A cryogenics laboratory wants to learn whether a gas can be condensed in orbit by radiation alone, without a cooler. It needs a 3U CubeSat with deployable arms: the arms spread a film that hides the cold experiment from the Earth. The laboratory supplies the film and xenon, fits them in its own clean room and hands the satellite to a launch provider. It must therefore be able to fold, reset, charge and check the satellite without opening its body.

The satellite rides in a standard rail dispenser and must be electrically dead until it leaves. It then works alone in vacuum, in sunlight and eclipse. The condensing gas must be watched by camera.

The maker is a small instrument workshop with three-axis mills and a lathe. It has no moulds or press tools, and two technicians do all the assembly.

| Need | Target or limit |
|---|---|
| Volume | 2 a year |
| Dispenser | CubeSat Design Specification, 3U: 100 ±0.1 mm across the rails, 340.5 mm long, rails at least 8.5 mm wide |
| Folded, beyond the rails | at most 6.5 mm |
| Mass with gas and film | at most 4.0 kg |
| Electrical supply | 7.4 V nominal, 6 W average |
| Xenon store | 20 bar, at least 250 cm³ |
| Test volume | 20 bar, at least 50 cm³ |
| Film | held by four corners, 15 g at each |
| Film corners, open | at least 120 mm from the long axis and 75 mm beyond the body's end |
| Speed as the film comes taut | at most 30 mm/s |
| Launch load | 40 g, any direction |
| Release | down to -20 °C |
| Safety pin | pulled from the side after loading |
| Hardware and bench labour | at most €150,000 a satellite |

---

**What the brief comes down to**

Three demands compete for 340.5 mm of length: a warm electronic bus, a pressurised gas store and a vessel that must see cold space. The film corners must stand far outside a body that may grow only 6.5 mm per side when folded. At 40 g, each gram pulls with 0.39 N.

**Dividing the length between warm and cold**

1. The foot faces the Sun. The bus comes first, up to z = 171.5, then the tanks from 173 to 230, then an open vessel bay above the deck at 235. A vessel between bus and tanks would face a warm neighbour at both ends; here it has one.

2. Each rail is an angle with 2 mm walls, milled all over. The frames are 96 across behind the rails, so 96 + 2 × 2 = 100, and no bent sheet adds its error to the ±0.1. The panels leave 8.7 mm of each rail face bare. Rails, base plate, top frame and tank posts go out for hard anodising, with threads and dowel holes masked, and are milled under size by what the coat adds. The edges of the two laminate decks lie 0.3 mm behind the rail line, since flush ones would rub on the dispenser.

3. Slim posts with a 4.5 mm waist carry the top end, 36 mm from the axis in x and y. They screen less of the vessel than full rails would. The price is a shorter rail line, reported below.

**Power that also makes shade**

4. A string must charge a 7.4 V pack. Three cells of 2.35 V give 7.05 V, which is too little; four give 9.4 V. With the foot toward the Sun the side panels stand edge-on to it, so body-mounted cells lose. Four hinged wings, 82 × 200 × 1.6 mm in laminate, each take a string on both faces and shade the body.

5. The four sunward strings give 4 × 9.4 × 0.43 = 16 W, or about 9.7 W averaged over an orbit that is 60 % sunlit. The 38 Wh pack loses about 3.6 Wh in an eclipse of 0.6 h.

**Gas in square corners**

6. Four domed cylinders, 45 mm across and 57 long, would hold only 236 cm³ even with 1 mm walls. Rounded boxes of 45 × 45 × 57 mm with 3 mm sides and 4 mm ends hold about 264 cm³. They are milled as cup and lid in 316 and welded. At 0.27 kg each they are heavy, so the frames, posts and decks round them are aluminium and laminate.

7. People fill and handle the tanks, so they are sized for the burst disc's 30 bar. Taken as a clamped 40 mm square, an end of 2.5 mm would see 0.308 × 3 × 40² / 2.5² = 237 MPa, against about 205 MPa yield, and sides of 2.5 mm would take the same edge moment. With 3 mm sides the square is 39 mm, and a 4 mm end sees 0.308 × 3 × 39² / 4² = 88 MPa. The sides see 0.308 × 3 × 39² / 3² = 156 MPa, and about 10 more from the pull between the ends. The 8 mm inner coves shorten the real span, and the sides are flat over only 17 mm of their width. The girth weld joins only the outer 1.5 mm of the wall, over a lip, and must be worked out too. Each tank then has a proof test at 30 bar before any xenon goes in.

8. A sphere is the lightest test vessel. With 24 mm inner radius it holds 58 cm³, and its 1 mm wall sees 2 × 24.5 / 2 = 25 MPa. Aramid cords hang it from the posts, because metal brackets would carry heat to it. A camera looks in through a sapphire window at the bottom.

**Reaching 190 mm from a 100 mm bay**

9. From a hinge at z = 239, 43 mm off the axis, a film corner must be at least 193 mm away. A single hinged bar has 101 mm of room. Each arm therefore has a root plate, a middle bar and a tip bar, joined by eight links with knees that fold inward. Hinge to tip pivots grows from 85 to 217 mm.

10. Bars and links are milled 7075-T6. Pivots run dry on molybdenum disulphide, since grease stiffens in the cold. Each link has its own stop pin, which fixes the open shape. Thin crossed cords keep the links in step on the way.

11. A stop screw sets each arm's lean, between 27° and 32°. A spring plunger locks under a tail on the root plate at 26°, so the film cannot pull the arm in any further.

**Opening once, without motors**

12. Everything opens once, so springs replace motors, gearboxes and their drivers. Eight bought release actuators would also take a large share of the cost aim. Nylon lines, melted by 5.1 Ω resistors, do the same job. One heater at 5 V takes 25 / 5.1 = 4.9 W, so they fire one at a time.

| Joint | Spring torque | Held or stopped by |
|---|---|---|
| Wing | 14 N mm open, 34 shut | Leaf's heel under the base plate |
| Arm root | 25 N mm on its stop | Stop screw and plunger |
| Links, per arm | 130 N mm open, from eight springs | Eight stop pins |

13. Near full reach the link springs push the tip bar out with 130 / (256 × cos 49°) = 0.8 N. Undamped, that would snatch the film. A lanyard turns a rotary damper at 40 rpm on a 10.3 mm winding diameter: π × 10.3 × 40 / 60 = 22 mm/s.

14. For launch, the middle and tip bars each stand on four teeth in grooves of the top posts. At 40 g their shares of arm and film pull with about 16 and 10 N. The lines hold them with an estimated 70 and 35 N, still to be tested, after storage too, since nylon creeps.

**Making two a year**

- Frames, the upper deck, hinge brackets and leaves, arm bars and links are milled from stock; nothing needs a mould or die. Hinge bores are reamed in line in a jig.
- Wings, panels and insulating decks are routed from laminate sheet. The top ring and panel clips are laser cut.
- Vessel halves, post tips, link journals and knee screws are turned.
- Bought parts: cells, pack, transceiver, torquers, valve, transducers, dampers, plungers, viewport, probes and standard screws. Boards follow PC/104, so spacers and stack connectors are standard.

**Wires across moving joints, and gas tubes**

- Wing leads loop over the hinge and fold into a U of 2 mm radius behind a shut wing.
- Arm heater leads run in free loops from a socket on the upper deck.
- Five 1.6 mm tubes are vacuum-brazed into the bare manifold; the other tube ends have compression fittings.
- Two foot switches and the safety pin's jack lie in series ahead of every load, so any one keeps the satellite dead. A third switch breaks the pack's minus.

**Assembly and resetting**

1. Build the board stack on the base plate; add rails, battery tray and payload board.
2. Separately, stand the welded tanks between their posts and lower the plumbed upper deck onto them.
3. Place the vessel and posts, and clamp the top ring before any cord is tightened.
4. Fit the arms. Their bracket screws are driven through holes in the top ring.
5. Join payload to bus with eight screws, plug in from the open sides, then fit panels and wings.
6. To reset, wind back the damper's spool, pull the plunger, fold and tie. A new wing line goes in through an eyelet and drops behind an open hook.

**Check against the brief**

| Target | Verdict |
|---|---|
| 2 a year | Likely: no dedicated moulds or dies, but the two technicians' hours must be added up |
| 100 ±0.1 across, 340.5 long | Met as drawn; measure each satellite |
| Rails at least 8.5 wide | Missed at the top: 8.7 at the panels and 8.5 at feet and tank posts, but no rail above z = 230 |
| Rest of the rail specification | Missed: the rail line is hard-anodised, but covers only 67 % of the length. The top stands inboard of it on round 5.5 mm tips, where the specification asks for 6.5 mm square. Before release, separate corner pieces with 6.5 mm square ends, at least 27 mm long, must be added at the top to bring it to 75 % of the length; the model does not yet have them. The gap under them keeps the bus's heat from the vessel. The vessel's view past them must be worked out, and so must the way the slim posts carry the dispenser's push on them. Short of that, the launch provider must agree |
| At most 6.5 beyond rails | Met without the film: 6.0 at a wing line's knot (gauge each one), 5.5 at the arms. The folded film's place is still to be settled with the laboratory |
| 4.0 kg | Likely, but to be weighed: 3.64 kg estimated, about 3.75 with gas and film, 3.8 with the top corner pieces |
| 7.4 V, 6 W | Likely: 9.7 W, less the losses in hot cells, diodes and pack, which must be worked out |
| Xenon store | Volume met, 264 cm³; 20 bar not shown until the girth weld is calculated, then to be proof-tested at 30 |
| Test volume | Volume met, 58 cm³; 20 bar to be proof-tested |
| Film, 15 g a corner | Holding force estimated; to be tested |
| Film corners | Met: at least 134 from the axis, with an arm pulled back onto its plunger, and 88 beyond the end |
| 30 mm/s | 22 by calculation, once the undamped swing of the root hinge is over; the damper is to be tested cold, and hot, when its fluid is thinner |
| 40 g | To be tested, after sums for the tank beams, posts and vessel cords |
| Release at -20 °C | To be tested |
| Pin and ground access | Met: pin at z = 215 and service socket both clear the shut wings, which end at 209.7. The dispenser needs an opening there, which the launch provider must confirm |
| Vacuum, sunlight and eclipse | Not shown: a heat balance must give the temperatures of pack, tanks and vessel |
| Gas watched by camera | Camera and window are drawn; focus and light to be tried |
| €150,000 | Not costed, which must be done before release; line releases, springs, PC/104 boards and the absence of moulds serve it |

Weak spots that stay open:
- Wings and arm roots are undamped. A wing arrives with about 0.04 J, and its hinge and cells must be shown to bear that.
- Open links have no latches; an estimated 0.05 N sideways at a tip lifts them off their stops. The film's sideways pull must be shown to stay below that, or the links need latches.
- No sensor reports that an arm has opened; the laboratory must say if it needs one.
- Screws and dowels bridge the insulating lower deck; the heat balance must count them.

design.py (build123d, millimetres) builds the pieces and their assembly, and ends with product, the parts list, where each made piece names the folder of its shop programs. Its other words: bodies: what moves as one, the first standing still; joins: how the copies of a body hold; joints: a tree, each at 0 in the pose drawn; stops: copies that meet at the end of a range; loops: pins that close a linkage; couples: gears, screws, belts and cables; springs: their two ends; cables: drawn only; order: each copy with the way it comes from, and how far; show: about six seconds of the product at work; bends: pressed aside as the other moves; yearly: how many are made in a year; spec: the ratings, loads, sizes and flows of such a product; drives: what moves each axis; tools: tool points with their payload. Part 1 of 4:

FILE: design.py
"""A 3U CubeSat with four solar wings, four gas tanks, a cold vessel and four folding shield arms."""

from math import acos, atan2, cos, degrees, hypot, radians, sin, sqrt, tan

from build123d import *


# ---------------------------------------------------------------- Frame
HALF = 50  # CubeSat Design Specification: 100 across the rails
RAIL_FACE = 8.5  # CubeSat Design Specification: least width of a rail
RAIL_EDGE = 1  # CubeSat Design Specification: radius of a rail's edge
RAIL_LEG, RAIL_WALL = 18, 2
RAIL_Z0, RAIL_Z1 = 12, 164
FRAME = HALF - RAIL_WALL
CORNER = HALF - RAIL_FACE / 2
FOOT_H = 7
BASE_TOP, BASE_FLOOR, BASE_RIM, BASE_BAY = 23, 2.5, 4, 31
MID_Z, MID_H, MID_FLOOR, MID_RIM = 101, 7, 3, 3.5
MID_BAYS = (56, 64)  # width of the pocket's arms, for the cables and for the strap's feet
MID_WINDOW, CABLE_SLOT, CABLE_SLOT_X = (50, 44), (24, 5), 41
TOP_T, TOP_OPENING, TOP_BLOCK_H = 3.5, 82, 4
TOP_LUG, TOP_LUG_U, TOP_LUG_H, TOP_SCREW_U = (9.3, 4.5), 32, 5.5, 39.3
BEAM, TANK_SEAT = (6, 84), (20, 11)  # two beams with a ring under each tank carry the lower deck
POCKET_R = 4.5
SCREW_U = 35.5
LOW_SCREW_Z, RAIL_SCREW_Z = 15, 20
MID_SCREW_Z, SNUBBER_Z, CLIP_SCREW_Z = 104.5, 151, 161.5
POST_SCREW = 45.5
FRAME_THREAD = 5.5
SWITCH_D, SWITCH_L, SWITCH_LEAD_D = 4, 8, 2.2
SWITCH_CORNERS = [(-1, -1), (1, -1), (1, 1)]
JACK_X, JACK_Z, JACK_D, JACK_H, JACK_HEAD = 51, 215, 6, 11, 5  # on the right face, above the shut wing: the pin is pulled after loading
JACK_MOUNT_H, JACK_DOWEL, JACK_LEAD_X, JACK_LEAD_HOLE = 20, (47.8, 2.3), 36.4, 8
JACK_PIN_D, JACK_NECK_D, JACK_NECK = 2.5, 1.8, (6.5, 8)  # IEC 60603-11 plug of 2.5; the jack's tip spring catches in its neck
SERVICE_SOCKET, SERVICE_AT, SERVICE_SCREW = (22, 6, 3.8), (48, -17), 8.5  # beside the jack and above the shut wing: the stowed satellite is charged and checked here
ANTENNA, ANTENNA_T, ANTENNA_SCREW, COAX_AT, COAX_HOLE = 50, 3.5, 21.5, (-12, -8), 5
SUN_EYE, SUN_EYE_Y, SUN_EYE_SCREW = (22, 11, 3.5), -35.5, 8.5  # it looks along the axis, from the face that is turned to the Sun
DOWEL_D, DOWEL_L, DOWEL_SEAT, DOWEL_SLIP = 2, 8, 3.2, 2.02  # ISO 8734 m6, set with retaining compound in one hole of H7 and free in the other

# ---------------------------------------------------------------- Side panels
PANEL_W, PANEL_T, PANEL_Z1 = 82.6, 1.6, 167
PANEL = HALF + PANEL_T
PANEL_NOTCH = (50, 9)
LINE_Z, LINE_HOLE, EYELET_D = 158, 5, 7
WIRE_HOLE_U, WIRE_HOLE_Z, WIRE_HOLE = 30, 26, 3.4
SUN_SENSOR_AT, SUN_SENSOR = (-30, 121.5), (8, 9.5, 0.6)
THERMISTOR_AT, THERMISTOR_D, THERMISTOR_T = (15, 44.5), 5, 0.8
SENSOR_HOLE = 2
CLIP, CLIP_RISE = (9, 9, 1.5), 1.5
SNUBBER = (10, 9, 2.4)
SNUBBER_SINK = 0.5  # the screw's head lies this far under the face that the wing rests on
PANEL_BEAD, PANEL_BEAD_U, DOT = (10, 8.5, 1.5), 33, (3, 3.6, 1.4)

# ---------------------------------------------------------------- Boards and bus units
BOARD = (90.17, 95.89, 1.6)  # PC/104
BOARD_PITCH = 15.24  # PC/104: clear height between two boards
BOARD_HOLE, BOARD_HOLES = 3.2, [(sx * 40, sy * 42.9) for sx in (-1, 1) for sy in (-1, 1)]
BOARD_RELIEF_U, BOARD_RELIEF = 30, 0.6
FOOT_STANDOFF, TALL_STANDOFF, STANDOFF_AF, STANDOFF_STUD = 10, 45, 5.5, 6
POWER_Z, COMPUTER_Z, RADIO_Z, ATTITUDE_Z = (BASE_TOP + FOOT_STANDOFF + n * (BOARD_PITCH + BOARD[2]) for n in range(4))
PAYLOAD_Z = MID_Z + MID_H + TALL_STANDOFF
PIN_PITCH, STACK_WAYS, STACK_Y, STACK_BODY_H = 2.54, (26, 4), 41.5, 11  # PC/104: 104 ways
STACK_PIN, STACK_TAIL, STACK_SOCKET = 0.64, 10.6, 7.5  # PC/104: the tails stand 10.6 under their board
PLUG_PITCH, PLUG_H, PLUG_BACK, PLUG_MOUTH = 2, 5.5, 3.2, 6.4  # JST PH, side entry
PLUG_WAYS = (2, 3, 4, 5, 6, 10)
PACK_PLUG = (2.5, 6, 1.7, 7.8)  # the same sizes of JST XH: the pack's plug is too large for any other socket
# Plugs: ways, x, y, the side that the mouth faces (0 front, 1 right, 2 back, 3 left), on top of the board or under it.
# Those that are mated late stand at a board's edge with the mouth outward, where a finger reaches them while that side panel is off.
# The fine sun sensor's socket alone has five ways: no wing's plug can put a string on its 3.3 V pin.
PLUGS = {
    "power": {"wing 1": (6, 0, -37, 0, False), "wing 2": (6, 36, -9, 1, False), "wing 3": (6, 36, 9, 1, False), "wing 4": (6, -36, 0, 3, False),
              "foot 1": (2, -36, -26, 3, False), "foot 2": (4, 36, -26, 1, False), "foot 3": (2, 36, 26, 1, False), "sun eye": (5, -36, 19, 3, False),
              "battery": (4, 34.5, 0, 1, True), "pack heater": (2, 36, 14, 1, True), "jack": (2, 36, -14, 1, True), "charge": (3, -36, 12, 3, True)},
    "computer": {"harness": (10, -28, 0, 3, True)},
    "attitude": {"coil": (2, -36, -16, 3, True)},
    "payload": {"harness": (10, -34, -18.5, 3, False), "arms": (6, -34, 14, 3, False), "charge": (3, -36, 28.5, 3, False),
                "probes": (10, 34, 18, 1, False), "gauges": (6, 36, -14, 1, False), "valve": (2, 36, -27.5, 1, False),
                "test 1": (10, -18, -37, 0, False), "test 2": (10, 18, -37, 0, False), "service": (10, 20, 37, 2, False),
                "sun 1": (2, -24, -37, 0, True), "sun 2": (2, 36, -24, 1, True), "sun 3": (2, 24, 37, 2, True), "sun 4": (2, -36, 24, 3, True)},
}
BOARD_Z = {"power": POWER_Z, "computer": COMPUTER_Z, "radio": RADIO_Z, "attitude": ATTITUDE_Z, "payload": PAYLOAD_Z}
RADIO, RADIO_AT, RADIO_SCREW = (60, 50, 11), (0, -8), (26, 21)
ROD_L, ROD_D, ROD_BLOCK, ROD_PLACES = 60, 8.5, (6, 10, 10), [(-8, -32, 0), (30, 4, 90)]
COIL, COIL_WINDOW, COIL_H = 70, 56, 5
CELL_D, CELL_L, CELLS = 18.6, 67, 4  # 18650 cells in their sleeve
CAP_RIM, CAP_T, CAP_SEAT, CAP_BEVEL, BOND = 2, 5, 3.5, 1.4, 0.1  # an insulating cap holds each end of the cells clear of all metal
CAP = (CELLS * CELL_D + 2 * CAP_RIM + 0.4, CELL_D + 2 * CAP_RIM, CAP_T)
PACK_HALF = CELL_L / 2 + CAP_T - CAP_SEAT
STRAP_W, STRAP_T, STRAP_R, STRAP_HOLE, STRAP_END = 60, 1, 1, (22, 40.5), 44
FOAM, FOAM_SQUEEZE = (STRAP_W, 50, 3), 1
STRAP_H, STRAP_HALF = CAP_RIM + CELL_D + FOAM[2] - FOAM_SQUEEZE, PACK_HALF + 0.3
HEATER_D, HEATER_L, HEATER_PITCH, HEATER_LEAD, HEATER_LEG, HEATER_HOLE = 2, 5.4, 7.62, 0.5, 3.8, 0.8
HEATER_Y, HEATER_BED = (42, 39.5), (HEATER_L, 2, 0.3)
HEATER_RISE = HEATER_BED[2] + HEATER_D / 2
LINE_D, LINE_U, LINE_BORE = 0.4, 1.2, 1  # the release line's two strands, and their holes in the wing
# A wing is re-armed from outside: a forked needle carries the line's bight through the eyelet, over both heaters, and drops it behind an open hook
LINE_HOOK_Y, LINE_HOOK_HOLE, LINE_HOOK_D, LINE_HOOK_NECK, LINE_HOOK_H = 35, 1.5, 3, (0.4, 1.4), 1.9
WING_LINE_Z, KNOT_D, KNOT_SEAT = 156.6, 1.2, (5, 0.8)

# ---------------------------------------------------------------- Flat cables
RIBBON_W, RIBBON_T, RIBBON_Z, STIFFENER_L = 12, 0.3, 168.6, 12
RIBBON_SOCKET, RIBBON_MOUTH, RIBBON_SEAT = (13.4, 6, 3.8), 47, 4
# middle x, points that the cable hangs through (y, z), and its end
RIBBONS = [(-6.8, [(-57, 166), (-69, 156), (-81, 138), (-91, 116), (-105, 76)], (-109, 65)),
           (6.8, [(-56, 165.5), (-67, 156), (-77, 140), (-85, 120), (-97, 73)], (-99.5, 61))]

# ---------------------------------------------------------------- Wings
HINGE_Y, HINGE_Z, HINGE_W, KNUCKLE_R = 50.8, 9, 48.5, 3  # a shut wing's cells stand 5.9 over the rails; the CubeSat Design Specification allows 6.5
RUN_BORE = 2.05  # for a pin of 2; every pin and journal runs dry, on a film of molybdenum disulphide
HINGE_PIN_L, PIN_SCREW_L, PIN_THREAD = 40, 4, 5.3  # a screw in each end of the bore shuts the pin in
HINGE_LUG, HINGE_TOP, SPRING_BAY, END_PLAY = 8, 11.5, 15, 0.1
KNUCKLE_RELIEF = (39, 0.5)  # in the base plate's edge
BRASS_SCREW_Z, BRACKET_SCREW_U, BRACKET_SCREW_Z = 18.4, 20, 16.5
LEAF_T, LEAF_REACH, LEAF_HEEL, LEAF_SCREW = 2.7, 7.3, 6.5, (12.5, 4.5)
WING_DROP, WING_GAP, WING_SWING = 3.2, 0.7, 90
WING, WING_CORNER = (82, 200, 1.6), 6
SOLAR_CELL, CELL_CROP, CELL_STARTS = (69, 39.5, 0.3), 9, (18, 59, 100, 153.5)
CELL_GAP, TAB_U, TAB_W, BUS_BAR = 1.5, 22, 7, (58, 0.6)
BEAD = (9, 4.4, 1)
BEADS = [(-33, 9), (33, 9), (-22, 14), (0, 14), (22, 14), (-15, 142), (14, 142), (-22, 149.5), (-8, 149.5), (22, 149.5), (-15, 195.5), (15, 195.5)]
WING_WIRE_HOLES, WING_WIRE_HOLE = [(-35, 9), (31.5, 9), (35, 9), (-15, 195.5)], 2.4
WIRE_GROOVE, WIRE_BEND, WIRE_TAPE = (1, 0.5), 6, (4, 168, 0.1)  # under the wing each string's return lies in a groove, bedded in silicone and taped over
WIRE_WAY = [(15, 195.5), (29, 195.5), (37.5, 187), (37.5, 15), (35, 9)]
LEAD_FOLD_R, LEAD_FOLD_Z = 2, 12.5  # behind a shut wing its leads hang in a U, and are as long as an open wing's
STOWED_SIDE = 2

# ---------------------------------------------------------------- Tank bay
DECK_T, DECK_EDGE = 1.5, HALF - 0.3  # the laminate's edges lie behind the rail line, clear of the dispenser
LOWER_DECK_Z = RAIL_Z1 + TOP_T + TOP_BLOCK_H
TANK_Z, TANK_H, CUP_H = LOWER_DECK_Z + DECK_T, 57, 36
TANK_W, TANK_CORNER, TANK_EDGE, TANK_AT, WELD_PREP = 45, 14, 10, 24, 0.5  # 3 between two tanks and 1 to a post leave room for the girth welds' crowns, which are not drawn
TANK_WALL, TANK_END, TANK_COVE, TANK_LIP, TANK_BOSS, TANK_BOSS_H, TANK_FOOT = 3, 4, 8, 1.5, 9, 7, 3  # sides and ends stay under yield at the burst disc's 30 bar
CUSHION_CORD = 2  # an O-ring round the boss, squeezed to the deck ring's thickness, takes up the weld's shrinkage
UNION_THREAD, UNION_STUD, UNION_H = 5, 5, 7
GAUGE_THREAD, GAUGE_STUD = 3, 3.5
TANK_POST_RELIEF, POST_THREAD, POST_DOWELS = 3.2, 10, [(47.8, 43.3), (43.3, 47.8)]
RING_Z, RING_OPENING = TANK_Z + TANK_H, 76
UPPER_DECK_Z, UPPER_DECK_T, DECK_NOTCH = RING_Z + DECK_T, 3.5, 40.3
DECK_TOP = UPPER_DECK_Z + UPPER_DECK_T
CUSP = 44
TIE_D, TIE_HEAD_D, TIE_HEAD_L = 4.5, 6, 13
TIE_THREAD = 6
GAUGE_D, GAUGE_L, GAUGE_TUBE_Z = 8, 24, 186
CENTRE_HOLE, DECK_SLOT, HARNESS_X, SOCKET_X = 22, (24, 10), -8.5, -25
TUBE_D, TUBE_WALL, TUBE_R, TUBE_SOCKET, TUBE_SEAT, PASSAGE = 1.6, 0.4, 4.8, 1.65, 3, 1.2  # 1/16 inch tube with a bore of 1/32 inch
MANIFOLD, MANIFOLD_SCREWS = (36, 28, 15), [(-12, -7), (12, 7)]
GALLERY_D, GALLERY_Z, GALLERY_END, OUTLET_D, OUTLET_Z, PORT_D, PORT_L = 3.2, 7.2, -11, 1.4, 12.5, 5, 6.5
VALVE_D, VALVE_THREAD, VALVE_STUD, VALVE_HEX = 7, 5, 4, 5  # a deep socket reaches the hexagon through the lower deck
FILL_ELBOW, FILL_NECK, FILL_RISE = 7, 8, 45  # the fill port looks out over the root plate of the open arm
SOCKET_THREAD, SOCKET_BODY, SOCKET_H, SOCKET_NUT_H, FITTING_AF = 6, (12, 7, 5), 10, 2.5, 8
INLET, GAUGE_PORT_Y, VALVE_NOSE, VALVE_NOSE_L, VALVE_L = (8, 1.35), 8, 2.7, 11.5, 30
VALVE_ROOM, VALVE_CONE, VALVE_BORE = 8.5, (4, 60), 2.8  # the seal passes the galleries untouched, and a cone leads it into a reamed bore that is whole for 2.3
VALVE_SEAL, VALVE_SEAL_Z, VALVE_GROOVE_W = (1.8, 0.6), 10.6, 0.85  # an O-ring, squeezed by 17 percent
TUBE_TOP_Z = 256
CAMERA_D, CAMERA_H, CAMERA_SEAT = 8, 8, 0.8

# ---------------------------------------------------------------- Vessel bay
PAD_H, PAD_OUTLINE = 3, [(49.5, 49.5), (40.5, 49.5), (40.5, 45), (29.5, 42), (29.5, 36), (36, 29.5), (42, 29.5), (45, 40.5), (49.5, 40.5)]
POST_AT = 36
POST_Z, POST_H = DECK_TOP + PAD_H, 94.5
POST_DEEP, POST_WAIST, POST_END_W, POST_END_H, POST_TAPER = 8, 4.5, 16, 11.5, 8
TOP_POST_DOWEL = (4.5, -1.2)
SEAT_DEEP, SEAT_ANGLE, SEAT_PLAY = 2, 60, 0.1  # four flared grooves in each post, left bare of paint, take the stowed arms' teeth on their floors
DRIVER_HOLE, RING_TIE_Y = 3.4, 35.8  # the arms' brackets are screwed down through the top ring
TOP_RING, TOP_RING_OPENING, TOP_RING_T = 80, 68, 1.5
TIP_D, TIP_H, TIP_EDGE = 5.5, 6.5, 0.4  # CubeSat Design Specification: the ends that meet the deployer are anodised aluminium
TIP_STUD, TIP_RUN_OUT = 6.5, 1  # the thread runs out inside the top ring
TIP_SLOT = (1, 1)  # for an ISO 2380 blade of 0.8 x 5.5
VESSEL_Z, VESSEL_R = 286, 25
VESSEL_WALL, GIRTH_R, GIRTH_T, LUG_R, LUG_W, CORD_R = 1, 26.2, 1.6, 29.2, 5, 27.6
POLE_D, POLE_H, POLE_BORE, POLE_SEAT = 15, 26.5, 10, (12, 1.5)  # a weld-in flange lies in each pole
WINDOW_D, WINDOW_T, WINDOW_LIP, WINDOW_BRAZE = 8, 1.5, 1, 0.4  # the pressure holds the sapphire on its sleeve's lip
CORD_D, CORD_HOLE, CORD_RISE, CORD_PAIR, CORD_KNOT = 0.6, 1.1, 26.5, 2.2, 1.8  # once the top ring braces the posts, weights draw all eight cords to 20 N at once, and the knots are potted under that load
LACING_RISE, HEATER_CABLE_D, TAG, TAG_AT = 42, 1.3, (7, 0.2, 7), (37, -11, 317)
NIPPLE_AZIMUTH, NIPPLE_ELEVATION, NIPPLE_L, PORT_HOLE = -45, 52, 11, 3.1
PROBE_UPPER, PROBE_LOWER = (-110, 22), (-166, -42)  # azimuth and elevation
FEED_RISER, FEED_TOP_Z = (-21, -28), 326

# ---------------------------------------------------------------- Arms, in (u along the hinge, v up the arm, n outward)
ROOT_Y, ROOT_Z = 43, 239  # a folded arm's screw heads stand 5.5 over the rails; the CubeSat Design Specification allows 6.5
LEANS = (27, 28, 30, 32)
BAR_FACE, BAR_WEB, BAR_DEEP, RIB, RIB_CLEAR = 4.4, 2, 4.5, 2, 3.75
PIVOT_PAD, PIVOT_PAD_U, PIVOT_PAD_V = 3, 25.5, 9  # the bars are thicker round the journals
ROOT_W, ROOT_V0, ROOT_PIVOT_V, DAMPER_SCREW_U, DAMPER_V, LACING_D = 80, 0.5, 15, 12.5, 9, 1.6
MID_BAR_W, MID_ROWS = 77, 8.5
TIP_BAR_W, FLANGE_T, FLANGE_DEEP, TIP_TAB = 74, 1.2, 8, (14, 4)
FLANGE_W, FLANGE_END_DEEP = 54, 6.7  # the flange's ends are cut back for the posts' heads
TOOTH_U, TOOTH_LAND, TOOTH_GAP = 33.5, 0.3, 0.3  # a tooth at each corner of the middle and the tip bar; the gap is to the next arm's side of the diagonal
LUG_R_ROOT, ROOT_KNUCKLE_U, ROOT_LUG, ROOT_LUG_TOP, ROOT_STOP_V = 2, 14, 8, 4.5, 2.5
PAST_UPRIGHT = 1.5  # the root hinge's inner stop lies this far beyond the launch seats
# A plunger in the bracket springs under a tail on the root plate as the arm passes this lean, and holds it out against the shield; it is pulled to stow the arm
LATCH_LEAN, LATCH_AT, LATCH_BLOCK, LATCH_GAP, TAIL_L, TAIL_TOP = 26, (8, 1.5), (8, 6), 0.4, 9.5, 3
LATCH_THREAD, LATCH_L, LATCH_PIN_D, LATCH_STROKE, LATCH_KNOB = 4, 10, 2, 2, (4, 3)
LATCH_U = LATCH_GAP - SPRING_BAY / 2
TAIL_V = LATCH_AT[1] * cos(radians(LATCH_LEAN)) - LATCH_AT[0] * sin(radians(LATCH_LEAN)) + LATCH_PIN_D / 2
# The springs push the tip bar out with 0.85 N. A lanyard from it turns a damper behind the root plate at 40 rpm: the arm opens in 6 s and meets its stops at 22 mm/s.
# The spool is wound back by hand as the arm is stowed, and has two turns left when it is open
DAMPER_D, DAMPER_H, DAMPER_EAR, DAMPER_SHAFT = 10, 4, (5, 2), 2.5
SPOOL_D, SPOOL_CORE, SPOOL_W, SPOOL_CHEEK, SPOOL_GAP, SPOOL_PRESS, LANYARD_D = 12, 10, 2.6, 0.6, 0.2, 0.05, 0.3
SPOOL_N, LANYARD_R, FLANGE_HOLE_N = -BAR_WEB - DAMPER_H - SPOOL_GAP, (SPOOL_CORE + LANYARD_D) / 2, -5.8
ROOT_PIN_L = 35  # a set screw bears on each end
CORNER_RELIEF = 1.6  # takes the cutter's radius out of the way of the bracket's lugs
ROOT_FOOT, ROOT_SCREW, STOP_SCREW_AT = (3, 11, 2), (17.5, 6), (24, ROOT_Y + 3.8)
LINK_W, LINK_T, LINK_CORNER = 7.5, 3, 1.5
LOWER_L, LOWER_U, UPPER_L, UPPER_U = 66, 34, 62, 32.5
OPEN, STOWED, FOLDED = 49, 14, 8  # the launch seats alone fix the stowed arm: its links are then 6 degrees off their stop pins
CHANNEL_W, CHANNEL_DEEP, CHANNEL_START, CHANNEL_END, KEY_W, KEY_TAIL = 5.5, 2, 1.5, 4, 3.4, 2.3
WASHER_T, WASHER_D = 0.25, 7
JOURNAL_D, KNEE_D = 4, 3.5
RUN_PLAY = 0.04
DRUM_D, DRUM_CORE, DRUM_CHEEK, DRUM_GROOVE, DRUM_HOLE, SYNC_D = 6, 4.6, 0.5, 1.3, 0.8, 0.3
DRUM_THREAD = 4.8
SYNC_N = -PIVOT_PAD - END_PLAY - DRUM_CHEEK - DRUM_GROOVE / 2
# Every link has its own spring and its own stop pin, which alone fix the open arm
SYNC_PAIRS = ("AB", "DC", "DE", "EF", "HG")  # a crossed cord, wound and bonded with the links on their stops, keeps each pair in step on the way
KNEE_HEAD, KNEE_THREAD_L, KNEE_RELIEF, KNEE_SLOT = (5.5, 1.1), LINK_T, (1.5, 1), (1, 0.6)
SLEEVE_D = 5.6
SPRING_CUP_H, SPRING_CUP_RIM, SPRING_CUP_FLOOR, SPRING_CUP_BORE = 3.7, (7.5, 0.5), 0.8, 4.3
STOP_PIN_L, ANCHOR_L = 5, 10  # the inner links' stop pins, and the pins that their springs bear on
STOP_R = (CHANNEL_W - DOWEL_D) / 2 / sin(radians(OPEN - FOLDED) / 2)
HEATER_PAD, HEATER_PAD_SEAT, ARM_HEATER_U = (12, 0.6), 0.5, 2
ARM_LINE_U, ARM_TIE_U, ARM_TIE_DROP = (-2, 4.2), 28, 5  # the arm's two release lines come through these holes and lie over the heater
ARM_HEATER_N = HEATER_PAD[1] - HEATER_PAD_SEAT + HEATER_RISE
INNER_N, OUTER_N = WASHER_T, 2 * WASHER_T + LINK_T
MID_V = ROOT_PIVOT_V + 2 * LOWER_L * sin(radians(OPEN)) + MID_ROWS / 2
TIP_V = MID_V + MID_ROWS / 2 + 2 * UPPER_L * sin(radians(OPEN))
# For launch each bar stands on four teeth in the top posts' grooves, held by a nylon line of 0.5 that is drawn to 40 N. Both lines have been melted.
# One runs from post to post through the middle bar's ends, and pulls it in with 70 N; the bar's share of arm and film asks 17 N at 42 g.
# The other runs from the top ring through the tip bar's flange to the heater, and pulls the tip bar in with 35 N; its share asks 10 N
STOWED_MID_Z = ROOT_Z + ROOT_PIVOT_V + 2 * LOWER_L * sin(radians(STOWED)) + MID_ROWS / 2
STOWED_Z = {"middle": STOWED_MID_Z, "tip": STOWED_MID_Z + MID_ROWS / 2 + 2 * UPPER_L * sin(radians(STOWED))}
TEETH = {"middle": [(MID_ROWS / 2 + RIB_CLEAR, RIB), (-MID_ROWS / 2 - RIB_CLEAR - RIB, RIB)], "tip": [(RIB_CLEAR, FLANGE_T), (-RIB_CLEAR - RIB, RIB)]}  # lower face and thickness
SEATS = [(STOWED_Z[bar] + v + thick / 2 - POST_Z, thick + SEAT_PLAY) for bar in TEETH for v, thick in TEETH[bar]]  # height on the post, and the floor's width
TOOTH_FOOT = 2 * POST_AT + (POST_DEEP / 2 - SEAT_DEEP) * sqrt(2) - ROOT_Y - BAR_FACE  # where the plane of the seats' floors meets a bar's face
BAR_V = {"root": 0, "middle": MID_V, "tip": TIP_V}
# Each link by its pivot: the bar that carries it, u and v on that bar, its heading, its length
INNER_LINKS = {"A": ("root", -LOWER_U, ROOT_PIVOT_V, OPEN, LOWER_L), "C": ("middle", LOWER_U, -MID_ROWS / 2, 180 + OPEN, LOWER_L),
               "E": ("middle", -UPPER_U, MID_ROWS / 2, OPEN, UPPER_L), "G": ("tip", UPPER_U, 0, 180 + OPEN, UPPER_L)}
OUTER_LINKS = {"B": ("root", LOWER_U, ROOT_PIVOT_V, 180 - OPEN, LOWER_L), "D": ("middle", -LOWER_U, -MID_ROWS / 2, -OPEN, LOWER_L),
               "F": ("middle", UPPER_U, MID_ROWS / 2, 180 - OPEN, UPPER_L), "H": ("tip", -UPPER_U, 0, -OPEN, UPPER_L)}
LINKS = INNER_LINKS | OUTER_LINKS
KNEES = {"A": "D", "C": "B", "E": "H", "G": "F"}

# ---------------------------------------------------------------- Torsion springs
WIRE_D, WIRE_PITCH = 0.7, 0.76
HINGE_COIL_R, HINGE_COILS, HINGE_LEG, HINGE_PRELOAD = 1.6, 17, 6, 60
ROOT_PRELOAD = 110  # 25 N mm on the stop screw, six times the latch's drag
LEG_SEAT, ROOT_LEG_SLANT, SEAT_SLANT = 2, 4.5, 1
ARM_WIRE_D, ARM_WIRE_PITCH, HOOK_R = 0.6, 0.66, 1.2
ARM_COIL_R, ARM_WRAP, ARM_PRELOAD, ARM_LEG_SLANT = 3.4, 1255, 60, 18.5  # eight springs leave 130 N mm on an open arm's stops
ARM_LEGS, ARM_HOOKS, HOOK_HOLE = (3.5, 2.45), (2.4, 2), 1.6
ARM_COIL_START = ARM_LEG_SLANT - 90 - ARM_WRAP
INNER_WRAP, INNER_LEGS, INNER_HOOKS, ANCHOR_SLANT, ANCHOR_AT = 1237, (7, 18.5), (2, 0), 7, 16.5
INNER_COIL_START = ANCHOR_SLANT - OPEN - 90 - INNER_WRAP
WING_WRAP = 360 * HINGE_COILS + 90 - 2 * SEAT_SLANT
ROOT_WRAP = 360 * HINGE_COILS + 90 - max(LEANS) - ROOT_LEG_SLANT - SEAT_SLANT

PITCH = {2: 0.4, 2.5: 0.45, 3: 0.5, 4: 0.7, 5: 0.8, 6: 1}
CLEAR = {2: 2.2, 2.5: 2.7, 3: 3.2}
SINK = 2.24  # ISO 10642: head over thread diameter
LEAD_IN, CUTTER_R = 0.3, 1.5

UP, DOWN = (Align.CENTER, Align.CENTER, Align.MIN), (Align.CENTER, Align.CENTER, Align.MAX)
SIDES = [Rot(0, 0, 90 * k) for k in range(4)]
SIDE_NAMES = ("front", "right", "back", "left")
FLIP = Rot(180, 0, 0)
POST_TURN = Pos(POST_AT, POST_AT) * Rot(0, 0, -45)  # a top post: x across the diagonal, y outward along it


def wall(side, distance):
    """The upright plane of one side: x along it, y up, z outward."""
    return SIDES[side] * Location(Plane.XZ.offset(distance))


def corners(distance):
    return [(sx * distance, sy * distance) for sx, sy in ((-1, -1), (1, -1), (1, 1), (-1, 1))]


def both(u, *rest):
    return [(-u, *rest), (u, *rest)]


def toward(azimuth, elevation):
    """A place whose z axis points that way."""
    return Rot(0, 0, azimuth) * Rot(0, 90 - elevation, 0)


def spot(place, *point):
    return (place * Pos(*point)).position


def bore(d, depth):
    Cylinder(d / 2, depth, align=DOWN, mode=Mode.SUBTRACT)


def lead_in(d):
    Cone(0, d / 2 + LEAD_IN, d / 2 + LEAD_IN, align=DOWN, mode=Mode.SUBTRACT)


def seat(d, depth):
    """A bore that takes another piece."""
    bore(d, depth)
    lead_in(d)


def tapped(size, depth):
    """A blind thread, and the tap drill's run-out under it."""
    seat(size, depth)
    bore(size - PITCH[size], depth + 2 * PITCH[size])


def countersunk(size, depth, deeper=0):
    bore(CLEAR[size], depth)
    Cone(0, SINK * size / 2 + deeper, SINK * size / 2 + deeper, align=DOWN, mode=Mode.SUBTRACT)


def upright_edges(part, test):
    return [e for e in part.edges().filter_by(Axis.Z) if test(e.center())]


def outer_corner(p):
    return min(abs(p.X), abs(p.Y)) > HALF - 0.01


def rounded_path(points, *radii):
    """Straights through the points, with a bend at each corner; the last radius serves for the rest."""
    points, edges = [Vector(p) for p in points], []
    start = points[0]
    for before, corner, after, radius in zip(points, points[1:], points[2:], radii + radii[-1:] * len(points)):
        a, b = (corner - before).normalized(), (after - corner).normalized()
        cut = radius * tan(radians(a.get_angle(b)) / 2)
        edges += [Edge.make_line(start, corner - a * cut), Edge.make_tangent_arc(corner - a * cut, a, corner + b * cut)]
        start = corner + b * cut
    return [*edges, Edge.make_line(start, points[-1])]


def swept(edges, d, wall_t=None):
    """Round wire or tube along a path."""
    with BuildPart() as wire:
        with BuildSketch(Plane(edges[0] @ 0, z_dir=edges[0] % 0)):
            Circle(d / 2)
            if wall_t:
                Circle(d / 2 - wall_t, mode=Mode.SUBTRACT)
        sweep(path=Wire(edges))
    return wire.part


def turned(*steps, bore_d=None):
    """A round piece from (diameter, z0, z1) steps."""
    with BuildPart() as piece:
        for d, z0, z1 in steps:
            with Locations((0, 0, z0)):
                Cylinder(d / 2, z1 - z0, align=UP)
        if bore_d:
            Hole(bore_d / 2)
    return piece.part


# ================================================================ Bus frame
def make_base_plate():
    with BuildPart() as base:
        with Locations((0, 0, FOOT_H)):
            Box(2 * FRAME, 2 * FRAME, BASE_TOP - FOOT_H, align=UP)
        with Locations(*corners(CORNER)):
            Box(RAIL_FACE, RAIL_FACE, RAIL_Z0, align=UP)
        fillet(upright_edges(base, outer_corner), RAIL_EDGE)
        with BuildSketch(Plane.XY.offset(FOOT_H + BASE_FLOOR)) as pocket:
            Rectangle(2 * (FRAME - BASE_RIM), 2 * BASE_BAY)
            Rectangle(2 * BASE_BAY, 2 * (FRAME - BASE_RIM))
            fillet(pocket.vertices(), POCKET_R)
        extrude(amount=BASE_TOP, mode=Mode.SUBTRACT)
        with Locations(*[(x, y, BASE_TOP) for x, y in BOARD_HOLES]):
            tapped(3, STANDOFF_STUD + 1.5)
        for sx, sy in SWITCH_CORNERS:
            with Locations(Pos(sx * CORNER, sy * CORNER) * FLIP):
                tapped(SWITCH_D, SWITCH_L + 1.5)
                bore(SWITCH_LEAD_D, BASE_TOP)
        with Locations((0, 0, FOOT_H + BASE_FLOOR)):
            with Locations(COAX_AT, (0, SUN_EYE_Y)):
                bore(COAX_HOLE, BASE_FLOOR)
            with Locations(*corners(ANTENNA_SCREW), *both(SUN_EYE_SCREW, SUN_EYE_Y)):
                bore(2, BASE_FLOOR)
        for side in range(4):
            with Locations(wall(side, FRAME)):
                Box(KNUCKLE_RELIEF[0], RAIL_Z0, KNUCKLE_RELIEF[1], align=(Align.CENTER, Align.MIN, Align.MAX), mode=Mode.SUBTRACT)
                with Locations(*both(SCREW_U, LOW_SCREW_Z), (SCREW_U, RAIL_SCREW_Z)):
                    tapped(2, FRAME_THREAD)
                with Locations(*both(BRACKET_SCREW_U, BRACKET_SCREW_Z), (0, BRASS_SCREW_Z)):
                    bore(2, BASE_RIM)
    return base.part


def make_rail():
    """Milled all over, so that its 2 mm wall and the frames' 96 make 100 within 0.1."""
    with BuildPart() as rail:
        with BuildSketch() as section:
            Rectangle(RAIL_LEG, RAIL_WALL, align=Align.MIN)
            Rectangle(RAIL_WALL, RAIL_LEG, align=Align.MIN)
            fillet(section.vertices().sort_by_distance((0, 0))[0], RAIL_EDGE)
        extrude(amount=RAIL_Z1 - RAIL_Z0)
        home = Pos(HALF, HALF, -RAIL_Z0)
        for side, u in ((0, -SCREW_U), (3, SCREW_U)):
            for z, d in ((LOW_SCREW_Z, CLEAR[2]), (MID_SCREW_Z, CLEAR[2.5]), (SNUBBER_Z, 2), (CLIP_SCREW_Z, CLEAR[2])):
                with Locations(home * wall(side, HALF) * Pos(u, z)):
                    bore(d, RAIL_WALL)
            with Locations(home * wall(side, HALF) * Pos(u * TOP_SCREW_U / SCREW_U, CLIP_SCREW_Z)):
                countersunk(2, RAIL_WALL)
        with Locations(home * wall(0, HALF) * Pos(-POST_SCREW, MID_SCREW_Z), home * wall(3, HALF) * Pos(SCREW_U, RAIL_SCREW_Z)):
            countersunk(2, RAIL_WALL)
    return rail.part


def make_middle_frame():
    with BuildPart() as frame:
        Box(2 * FRAME, 2 * FRAME, MID_H, align=UP)
        with BuildSketch(Plane.XY.offset(MID_FLOOR)) as pocket:
            Rectangle(CAP[0] + 2 * BOND, 2 * (PACK_HALF + BOND))  # its corners take the battery's caps
            Rectangle(2 * (FRAME - MID_RIM), MID_BAYS[0])
            Rectangle(MID_BAYS[1], 2 * (FRAME - MID_RIM))
            fillet(pocket.vertices(), POCKET_R / 2)
        extrude(amount=MID_H, mode=Mode.SUBTRACT)
        with BuildSketch():
            RectangleRounded(*MID_WINDOW, POCKET_R)
            with Locations(*both(CABLE_SLOT_X, 0)):
                SlotOverall(*CABLE_SLOT, rotation=90)
        extrude(amount=MID_FLOOR, mode=Mode.SUBTRACT)
        with Locations(*BOARD_HOLES):
            Hole(3 / 2)
        with GridLocations(2 * STRAP_HOLE[0], 2 * STRAP_HOLE[1], 2, 2):
            Hole(2.5 / 2)
        for side in range(4):
            with Locations(wall(side, FRAME) * Pos(0, MID_SCREW_Z - MID_Z)):
                with Locations(*both(SCREW_U, 0)):
                    tapped(2.5, FRAME_THREAD)
                with Locations((-POST_SCREW, 0)):
                    tapped(2, FRAME_THREAD)
    return frame.part


def post_dowels():
    """Two under each tank post keep it in line with the rail."""
    return [(sx * x, sy * y) for sx, sy in corners(1) for x, y in POST_DOWELS]


def make_top_frame():
    with BuildPart() as frame:
        Box(2 * HALF, 2 * HALF, TOP_T, align=UP)
        with Locations(*corners(CORNER)):
            Box(RAIL_FACE, RAIL_FACE, TOP_T + TOP_BLOCK_H, align=UP)
        fillet(upright_edges(frame, outer_corner), RAIL_EDGE)
        with BuildSketch():
            RectangleRounded(TOP_OPENING, TOP_OPENING, POCKET_R)
        extrude(amount=TOP_T, mode=Mode.SUBTRACT)
        with BuildSketch():
            with Locations(*both(TANK_AT, 0)):
                Rectangle(*BEAM)
            with Locations(*corners(TANK_AT)):
                Circle(TANK_SEAT[0] / 2)
                Circle(TANK_SEAT[1] / 2, mode=Mode.SUBTRACT)
        extrude(amount=TOP_T + TOP_BLOCK_H)
        with Locations(*corners(POST_SCREW)):
            Hole(CLEAR[2.5] / 2)
        with Locations((0, 0, TOP_T + TOP_BLOCK_H)), Locations(*post_dowels()):
            bore(DOWEL_D, DOWEL_SEAT + 1)
        for side in range(4):
            with Locations(SIDES[side]), Locations(*both(TOP_LUG_U + TOP_LUG[0] / 2, TOP_LUG[1] / 2 - FRAME)):
                Box(*TOP_LUG, TOP_LUG_H, align=DOWN)
            with Locations(wall(side, FRAME) * Pos(0, CLIP_SCREW_Z - RAIL_Z1)), Locations(*both(SCREW_U, 0), *both(TOP_SCREW_U, 0)):
                bore(2, TOP_LUG[1])
    return frame.part


def make_side_panel():
    """x along the face, y the height above the floor, the outer face at z = PANEL_T."""
    with BuildPart() as panel:
        with BuildSketch() as outline:
            with Locations((0, RAIL_Z0)):
                Rectangle(PANEL_W, PANEL_Z1 - RAIL_Z0, align=(Align.CENTER, Align.MIN))
                Rectangle(*PANEL_NOTCH, align=(Align.CENTER, Align.MIN), mode=Mode.SUBTRACT)
            fillet(outline.vertices(), CUTTER_R)
            for d, places in ((CLEAR[2.5], both(SCREW_U, MID_SCREW_Z)), (CLEAR[2], both(SCREW_U, SNUBBER_Z) + both(SCREW_U, CLIP_SCREW_Z)),
                              (LINE_HOLE, [(0, LINE_Z)]), (WIRE_HOLE, both(WIRE_HOLE_U, WIRE_HOLE_Z)), (SENSOR_HOLE, [SUN_SENSOR_AT, THERMISTOR_AT])):
                with Locations(*places):
                    Circle(d / 2, mode=Mode.SUBTRACT)
        extrude(amount=PANEL_T)
        with Locations(*both(SCREW_U, LOW_SCREW_Z, PANEL_T)):
            countersunk(2, PANEL_T)
    return panel.part


def make_panel_clip():
    with BuildPart() as clip:
        with BuildSketch(), Locations((0, CLIP_RISE)):
            RectangleRounded(*CLIP[:2], 1.5)
        extrude(amount=CLIP[2])
        with Locations((0, 0, CLIP[2])):
            countersunk(2, CLIP[2])
    return clip.part


def make_snubber():
    with BuildPart() as snubber:
        with BuildSketch():
            RectangleRounded(*SNUBBER[:2], 1)
        extrude(amount=SNUBBER[2])
        with Locations((0, 0, SNUBBER[2])):
            countersunk(2, SNUBBER[2], SNUBBER_SINK)
    return snubber.part


def pack_section(play=0):
    """The four cells side by side, in their sleeve."""
    with BuildSketch() as section:
        with GridLocations(CELL_D, 0, CELLS, 1):
            Circle(CELL_D / 2 + play)
        Rectangle((CELLS - 1) * CELL_D, CELL_D / 2 + 2 * play)
    return section.sketch


def make_battery_cap():
    """The pocket for the cells opens at z = 0."""
    with BuildPart() as cap:
        Box(*CAP, align=DOWN)
        chamfer(cap.edges().group_by(Axis.Z)[0], CAP_BEVEL)
        extrude(pack_section(BOND), amount=-CAP_SEAT, mode=Mode.SUBTRACT)
    return cap.part


def make_battery_strap():
    inside = STRAP_HALF
    with BuildPart() as strap:
        with BuildSketch(Plane.YZ) as section:
            Polygon((0, STRAP_H), (inside, STRAP_H), (inside, 0), (STRAP_END, 0), (STRAP_END, STRAP_T), (inside + STRAP_T, STRAP_T),
                    (inside + STRAP_T, STRAP_H + STRAP_T), (0, STRAP_H + STRAP_T), align=None)
            for point, r in (((inside, STRAP_H), STRAP_R), ((inside + STRAP_T, STRAP_T), STRAP_R), ((inside, 0), STRAP_R + STRAP_T), ((inside + STRAP_T, STRAP_H + STRAP_T), STRAP_R + STRAP_T)):
                fillet(section.vertices().sort_by_distance(point)[0], r)
        extrude(amount=STRAP_W / 2, both=True)
        mirror(about=Plane.XZ)
        with GridLocations(2 * STRAP_HOLE[0], 2 * STRAP_HOLE[1], 2, 2):
            Hole(CLEAR[2.5] / 2)
    return strap.part


# ================================================================ Boards
def board_outline():
    x, y = BOARD[0] / 2, BOARD[1] / 2
    quarter = [(x, y - BOARD_RELIEF), (BOARD_RELIEF_U + BOARD_RELIEF, y - BOARD_RELIEF), (BOARD_RELIEF_U - BOARD_RELIEF, y)]
    half = quarter + [(-u, v) for u, v in reversed(quarter)]
    return half + [(-u, -v) for u, v in half]


def bare_board(holes=()):
    with BuildPart() as board:
        with BuildSketch():
            Polygon(*board_outline(), align=None)
            for d, places in ((BOARD_HOLE, BOARD_HOLES), *holes):
                with Locations(*places):
                    Circle(d / 2, mode=Mode.SUBTRACT)
        extrude(amount=BOARD[2])
    return board.part


def wing_heaters():
    return [SIDES[side] * Pos(0, -y) for side in range(4) for y in HEATER_Y]


def line_hooks():
    return [spot(side, 0, -LINE_HOOK_Y) for side in SIDES]


def rod_screws():
    return [spot(Pos(x, y) * Rot(0, 0, turn), u, 0) for x, y, turn in ROD_PLACES for u in (-(ROD_L - ROD_BLOCK[0]) / 2, (ROD_L - ROD_BLOCK[0]) / 2)]


def radio_screws():
    return [(RADIO_AT[0] + sx * RADIO_SCREW[0], RADIO_AT[1] + sy * RADIO_SCREW[1]) for sx, sy in corners(1)]


def make_power_board():
    return bare_board()


def make_computer_board():
    return bare_board()


def make_radio_board():
    return bare_board([(CLEAR[2.5], radio_screws())])


def make_attitude_board():
    return bare_board([(CLEAR[2], rod_screws())])


def make_payload_board():
    return bare_board([(HEATER_HOLE, [spot(place, u, 0) for place in wing_heaters() for u in (-HEATER_PITCH / 2, HEATER_PITCH / 2)]), (LINE_HOOK_HOLE, line_hooks())])


# ================================================================ Wings; hinge pieces have x along the pin, y inward, z up
def wire_way(hand):
    """From the tip, along the margin beside the cells, to a hole at the root."""
    return Wire(rounded_path([(hand * u, -s) for u, s in WIRE_WAY], WIRE_BEND))


def make_wing():
    """The root edge lies on the x axis, the upper face at z = 0."""
    with BuildPart() as wing:
        with BuildSketch() as outline:
            Rectangle(*WING[:2], align=(Align.CENTER, Align.MAX))
            chamfer(outline.vertices().group_by(Axis.Y)[0], WING_CORNER)
            fillet(outline.vertices(), 3)
            with Locations(*[(u, -s) for u, s in WING_WIRE_HOLES]):
                Circle(WING_WIRE_HOLE / 2, mode=Mode.SUBTRACT)
        extrude(amount=-WING[2])
        with BuildSketch(Plane.XY.offset(-WING[2])):
            for hand in (-1, 1):
                SlotArc(wire_way(hand), WIRE_GROOVE[0])
        extrude(amount=WIRE_GROOVE[1], mode=Mode.SUBTRACT)
        with Locations(Pos(0, HINGE_Z + WING_GAP - WING_LINE_Z, -WING[2]) * FLIP):  # the release line's knot lies in this recess
            bore(*KNOT_SEAT)
            with Locations(*both(LINE_U, 0)):
                bore(LINE_BORE, WING[2])
        with Locations(*[Pos(u, -s, -WING[2]) * FLIP for u, s in both(*LEAF_SCREW)]):
            countersunk(2, WING[2])
    return wing.part


def pin_bores(half, shut=False):
    """In line along x, with a lead-in at each end; a bore that is shut has a thread there."""
    with Locations(wall(1, half), wall(3, half)):
        if shut:
            seat(2.5, PIN_THREAD)
            bore(RUN_BORE, half)
        else:
            seat(RUN_BORE, half)


def make_wing_bracket():
    back, low = HINGE_Y - FRAME, KNUCKLE_R + CUTTER_R
    with BuildPart() as bracket:
        with Locations((0, 0, low)):
            Box(HINGE_W, back, HINGE_TOP - low, align=(Align.CENTER, Align.MIN, Align.MIN))
            Box(SPRING_BAY + 2, LEG_SEAT, HINGE_LEG - low + 0.5, align=(Align.CENTER, Align.MIN, Align.MIN), mode=Mode.SUBTRACT)
        for u in (-HINGE_W / 2, HINGE_W / 2 - HINGE_LUG):
            with BuildSketch(Plane.YZ.offset(u)):
                Circle(KNUCKLE_R)
                Rectangle(KNUCKLE_R, 2 * KNUCKLE_R, align=(Align.MIN, Align.CENTER), mode=Mode.SUBTRACT)
                with Locations((0, -KNUCKLE_R)):
                    Rectangle(back, KNUCKLE_R + low, align=Align.MIN)
            extrude(amount=HINGE_LUG)
        fillet([e for e in bracket.edges().filter_by(Axis.Y) if abs(e.center().Z - low) + abs(abs(e.center().X) - HINGE_W / 2 + HINGE_LUG) < 0.01], CUTTER_R - 0.1)
        pin_bores(HINGE_W / 2, shut=True)
        with Locations(Plane.XZ):
            with Locations((0, BRASS_SCREW_Z - HINGE_Z)):
                bore(CLEAR[2], back)
            with Locations(*both(BRACKET_SCREW_U, BRACKET_SCREW_Z - HINGE_Z)):
                countersunk(2, back)
    return bracket.part


def make_wing_leaf():
    half = HINGE_W / 2 - HINGE_LUG - END_PLAY
    with BuildPart() as leaf:
        with BuildSketch(Plane.YZ.offset(SPRING_BAY / 2)):
            Circle(KNUCKLE_R)
            Rectangle(2 * KNUCKLE_R, WING_DROP, align=(Align.CENTER, Align.MAX))
            with Locations((0, -WING_DROP)):
                Rectangle(LEAF_REACH, LEAF_T, align=(Align.MAX, Align.MIN))
        extrude(amount=half - SPRING_BAY / 2)
        mirror(about=Plane.YZ)
        pin_bores(half)
        with Locations((0, -LEAF_REACH, -WING_DROP)):  # the heel stops the wing under the base plate
            Box(2 * half, LEAF_REACH + LEAF_HEEL, WING_DROP - LEG_SEAT, align=(Align.CENTER, Align.MIN, Align.MIN))
        with Locations(*both(LEAF_SCREW[0], -LEAF_SCREW[1] - WING_GAP)):
            Hole(2 / 2)
    return leaf.part

def coil_path(radius, pitch, start, wrap, legs, hooks=(0, 0)):
    """A right-handed coil about z from the angle start, with a leg at each end; a hook turns a leg's end along the axis."""
    coil = Edge.make_helix(pitch, pitch * wrap / 360, radius).rotate(Axis.Z, start)
    first, last = coil @ 0 - Vector(0, legs[0]).rotate(Axis.Z, start), coil @ 1 + Vector(0, legs[1]).rotate(Axis.Z, start + wrap)
    below, above = [first - (0, 0, hooks[0])] * bool(hooks[0]), [last + (0, 0, hooks[1])] * bool(hooks[1])
    return [*rounded_path([*below, first, coil @ 0], HOOK_R), coil, *rounded_path([coil @ 1, last, *above], HOOK_R)]


def hinge_spring_path(wrap):
    """The fixed leg leaves along +y."""
    return coil_path(HINGE_COIL_R, WIRE_PITCH, -wrap, wrap, (HINGE_LEG, HINGE_LEG))


def arm_spring_path():
    """From a hook in the bar to a hook in the outer link's channel. The link lies along +x."""
    return coil_path(ARM_COIL_R, ARM_WIRE_PITCH, ARM_COIL_START, ARM_WRAP, ARM_LEGS, ARM_HOOKS)


def inner_spring_path():
    """From a hook in the inner link's web to a long leg on the bar's anchor pin. The link lies along +x."""
    return coil_path(ARM_COIL_R, ARM_WIRE_PITCH, INNER_COIL_START, INNER_WRAP, INNER_LEGS, INNER_HOOKS)


def make_wing_spring():
    return swept(hinge_spring_path(WING_WRAP), WIRE_D)


def make_wing_spring_wound():
    return swept(hinge_spring_path(WING_WRAP + WING_SWING), WIRE_D)


def make_root_spring():
    return swept(hinge_spring_path(ROOT_WRAP), WIRE_D)


def make_arm_spring():
    return swept(arm_spring_path(), ARM_WIRE_D)


def make_inner_arm_spring():
    return swept(inner_spring_path(), ARM_WIRE_D)


# ================================================================ Tank bay
def make_lower_deck():
    with BuildPart() as deck:
        with BuildSketch():
            RectangleRounded(2 * DECK_EDGE, 2 * DECK_EDGE, RAIL_EDGE)
            for d, places in ((CLEAR[2.5], [*corners(POST_SCREW), (-CUSP, 0)]), (DOWEL_D + 0.1, post_dowels()), (TANK_BOSS + 0.1, corners(TANK_AT)),
                              (CENTRE_HOLE, [(0, 0)]), (JACK_LEAD_HOLE, [(JACK_LEAD_X, 0)])):
                with Locations(*places):
                    Circle(d / 2, mode=Mode.SUBTRACT)
        extrude(amount=DECK_T)
    return deck.part


def service_screws():
    return [(SERVICE_AT[0], SERVICE_AT[1] + u) for u, in both(SERVICE_SCREW)]


def make_deck_ring():
    with BuildPart() as ring:
        with BuildSketch():
            RectangleRounded(2 * DECK_EDGE, 2 * DECK_EDGE, RAIL_EDGE)
            RectangleRounded(RING_OPENING, RING_OPENING, POCKET_R, mode=Mode.SUBTRACT)
            with Locations(*corners(POST_SCREW)):
                Circle(CLEAR[2.5] / 2, mode=Mode.SUBTRACT)
            with PolarLocations(CUSP, 4):
                Circle(CLEAR[2.5] / 2, mode=Mode.SUBTRACT)
            with Locations(*[side * Pos(STOP_SCREW_AT[0], -STOP_SCREW_AT[1]) for side in SIDES], JACK_DOWEL, *service_screws()):
                Circle(CLEAR[2] / 2, mode=Mode.SUBTRACT)
        extrude(amount=DECK_T)
    return ring.part


def make_upper_deck():
    with BuildPart() as deck:
        with BuildSketch():
            Rectangle(2 * HALF, 2 * DECK_NOTCH)
            Rectangle(2 * DECK_NOTCH, 2 * HALF)
            with Locations(*corners(DECK_NOTCH + 0.7)):  # reliefs for the pads' corners
                Circle(1.6, mode=Mode.SUBTRACT)
            SlotOverall(*DECK_SLOT, rotation=90, mode=Mode.SUBTRACT)
            with Locations(*corners(TANK_AT)):
                Circle((TANK_BOSS + 0.1) / 2, mode=Mode.SUBTRACT)
            with Locations((SOCKET_X, 0)):
                Circle((SOCKET_THREAD + 0.2) / 2, mode=Mode.SUBTRACT)
            with Locations(JACK_DOWEL):
                Circle(DOWEL_SLIP / 2, mode=Mode.SUBTRACT)
            with Locations(*service_screws()):
                Circle(2 / 2, mode=Mode.SUBTRACT)
            for side in SIDES:
                with Locations(side), Locations(*both(ROOT_SCREW[0], ROOT_SCREW[1] - ROOT_Y), (STOP_SCREW_AT[0], -STOP_SCREW_AT[1])):
                    Circle(2 / 2, mode=Mode.SUBTRACT)
        extrude(amount=UPPER_DECK_T)
        with Locations((0, 0, UPPER_DECK_T)), PolarLocations(CUSP, 4):
            countersunk(2.5, UPPER_DECK_T)
        with Locations(*[Pos(x, y) * FLIP for x, y in MANIFOLD_SCREWS]):
            countersunk(2.5, UPPER_DECK_T)
    return deck.part


def make_tank_post():
    """The outer edge points to -x, -y."""
    with BuildPart() as post:
        with BuildSketch():
            RectangleRounded(RAIL_FACE, RAIL_FACE, RAIL_EDGE)
            inner = RAIL_FACE / 2
            Polygon((inner - TANK_POST_RELIEF, inner), (inner, inner - TANK_POST_RELIEF), (inner, inner), align=None, mode=Mode.SUBTRACT)
        extrude(amount=TANK_H)
        with Locations((CORNER - POST_SCREW, CORNER - POST_SCREW)), Locations(FLIP, Pos(0, 0, TANK_H)):
            tapped(2.5, POST_THREAD)
        with Locations(*[Pos(CORNER - x, CORNER - y) * FLIP for x, y in POST_DOWELS]):
            seat(DOWEL_SLIP, DOWEL_SEAT + 1.5)
    return post.part


def make_jack_mount():
    """It hangs from the deck ring between two tanks; its top is z = 0 and its outer face +x."""
    with BuildPart() as mount:
        with BuildSketch():
            RectangleRounded(RAIL_FACE, RAIL_FACE, RAIL_EDGE)
        extrude(amount=-JACK_MOUNT_H)
        with Locations((CUSP - CORNER, 0)):
            tapped(2.5, TIE_THREAD)
        with Locations((JACK_DOWEL[0] - CORNER, JACK_DOWEL[1])):
            bore(DOWEL_D, DOWEL_SEAT + 1)
        with Locations(wall(1, RAIL_FACE / 2) * Pos(0, JACK_Z - RING_Z)):
            seat(JACK_D, RAIL_FACE)
    return mount.part


def tank_half(height):
    """Open at z = 0, closed at the top."""
    with BuildPart() as half:
        with BuildSketch():
            RectangleRounded(TANK_W, TANK_W, TANK_CORNER)
        extrude(amount=height)
        fillet(half.edges().group_by(Axis.Z)[-1], TANK_EDGE)
        chamfer(half.edges().group_by(Axis.Z)[0], WELD_PREP)
        with BuildPart(mode=Mode.SUBTRACT) as room:
            with BuildSketch():
                RectangleRounded(TANK_W - 2 * TANK_WALL, TANK_W - 2 * TANK_WALL, TANK_CORNER - TANK_WALL)
            extrude(amount=height - TANK_END)
            fillet(room.edges().group_by(Axis.Z)[-1], TANK_COVE)
    return half.part


def tank_joint(inset):
    with BuildSketch() as joint:
        RectangleRounded(TANK_W - 2 * inset, TANK_W - 2 * inset, TANK_CORNER - inset)
    return joint.sketch


def make_tank_cup():
    with BuildPart() as cup:
        add(tank_half(CUP_H))
        extrude(tank_joint(TANK_WALL / 2 + 0.05), amount=-TANK_LIP)  # the lip centres the lid and backs the weld
        extrude(tank_joint(TANK_WALL), amount=-TANK_LIP, mode=Mode.SUBTRACT)
        with Locations((0, 0, CUP_H)):
            Cylinder(TANK_BOSS / 2, TANK_FOOT, align=UP)
        chamfer(cup.edges().group_by(Axis.Z)[-1], WELD_PREP)
    return cup.part


def make_tank_lid():
    height = TANK_H - CUP_H
    with BuildPart() as lid:
        add(tank_half(height))
        extrude(tank_joint(TANK_WALL / 2), amount=TANK_LIP + 0.1, mode=Mode.SUBTRACT)
        with Locations((0, 0, height)):
            Cylinder(TANK_BOSS / 2, TANK_BOSS_H, align=UP)
        chamfer(lid.edges().group_by(Axis.Z)[-1], WELD_PREP)
        with Locations((0, 0, height + TANK_BOSS_H)):
            seat(UNION_THREAD, UNION_STUD + 1.5)
            bore(UNION_THREAD - PITCH[UNION_THREAD], TANK_BOSS_H + TANK_END)
    return lid.part


def make_tie_rod():
    with BuildPart() as rod:
        Cylinder(TIE_D / 2, TANK_H, align=UP)
        with Locations((0, 0, TANK_H)):
            Cylinder(TIE_HEAD_D / 2, TIE_HEAD_L, align=DOWN)
        with Locations(FLIP, Pos(0, 0, TANK_H)):
            tapped(2.5, TIE_THREAD)
    return rod.part


def make_manifold():
    """The source gallery runs along x from the fill port; the valve's nose crosses it and feeds the outlet gallery above."""
    length, width, height = MANIFOLD
    with BuildPart() as block:
        with BuildSketch():
            RectangleRounded(length, width, 2)
        extrude(amount=height)
        with Locations(wall(1, length / 2) * Pos(0, GALLERY_Z)):
            bore(GALLERY_D, length / 2 - GALLERY_END)
            tapped(PORT_D, PORT_L)
        with Locations(wall(2, width / 2) * Pos(0, GALLERY_Z)):
            bore(GALLERY_D, width / 2)
            tapped(PORT_D, PORT_L)
        with Locations(wall(0, width / 2) * Pos(0, OUTLET_Z)):
            seat(TUBE_SOCKET, TUBE_SEAT)
            bore(OUTLET_D, width / 2 - 1)
        with Locations(FLIP):
            seat(VALVE_THREAD, VALVE_STUD + 1.2)
            bore(VALVE_THREAD - PITCH[VALVE_THREAD], VALVE_ROOM)
            with Locations((0, 0, -VALVE_ROOM)):
                Cone(0, VALVE_CONE[0] / 2, VALVE_CONE[0] / 2 / tan(radians(VALVE_CONE[1] / 2)), align=DOWN, mode=Mode.SUBTRACT)
            bore(VALVE_BORE, OUTLET_Z)
        for y, z in ((-GAUGE_PORT_Y, OUTLET_Z), (GAUGE_PORT_Y, GALLERY_Z)):
            with Locations(Pos(0, y) * FLIP):
                seat(GAUGE_THREAD, GAUGE_STUD + 0.8)
                bore(GAUGE_THREAD - PITCH[GAUGE_THREAD], GALLERY_Z)
                bore(PASSAGE, z)
        with Locations((0, 0, height)):
            bore(CAMERA_D + 0.1, CAMERA_SEAT)
            with GridLocations(2 * INLET[0], 2 * INLET[1], 2, 2):
                seat(TUBE_SOCKET, TUBE_SEAT)
                bore(PASSAGE, height - GALLERY_Z)
        with Locations(*[Pos(x, y) * FLIP for x, y in MANIFOLD_SCREWS]):
            tapped(2.5, FRAME_THREAD)
    return block.part


def tank_tube_points():
    span, top = hypot(TANK_AT - INLET[0], TANK_AT - INLET[1]), TUBE_TOP_Z - DECK_TOP
    return [(0, 0, MANIFOLD[2] - TUBE_SEAT), (0, 0, top), (span, 0, top), (span, 0, RING_Z + TANK_BOSS_H + UNION_H - TUBE_SEAT - DECK_TOP)]


def gauge_tube_points():
    low = GAUGE_TUBE_Z - DECK_TOP
    return [(0, -GAUGE_PORT_Y, TUBE_SEAT - UNION_H), (0, -GAUGE_PORT_Y, low), (0, -CUSP, low), (0, -CUSP, RING_Z - GAUGE_L + TUBE_SEAT - DECK_TOP)]
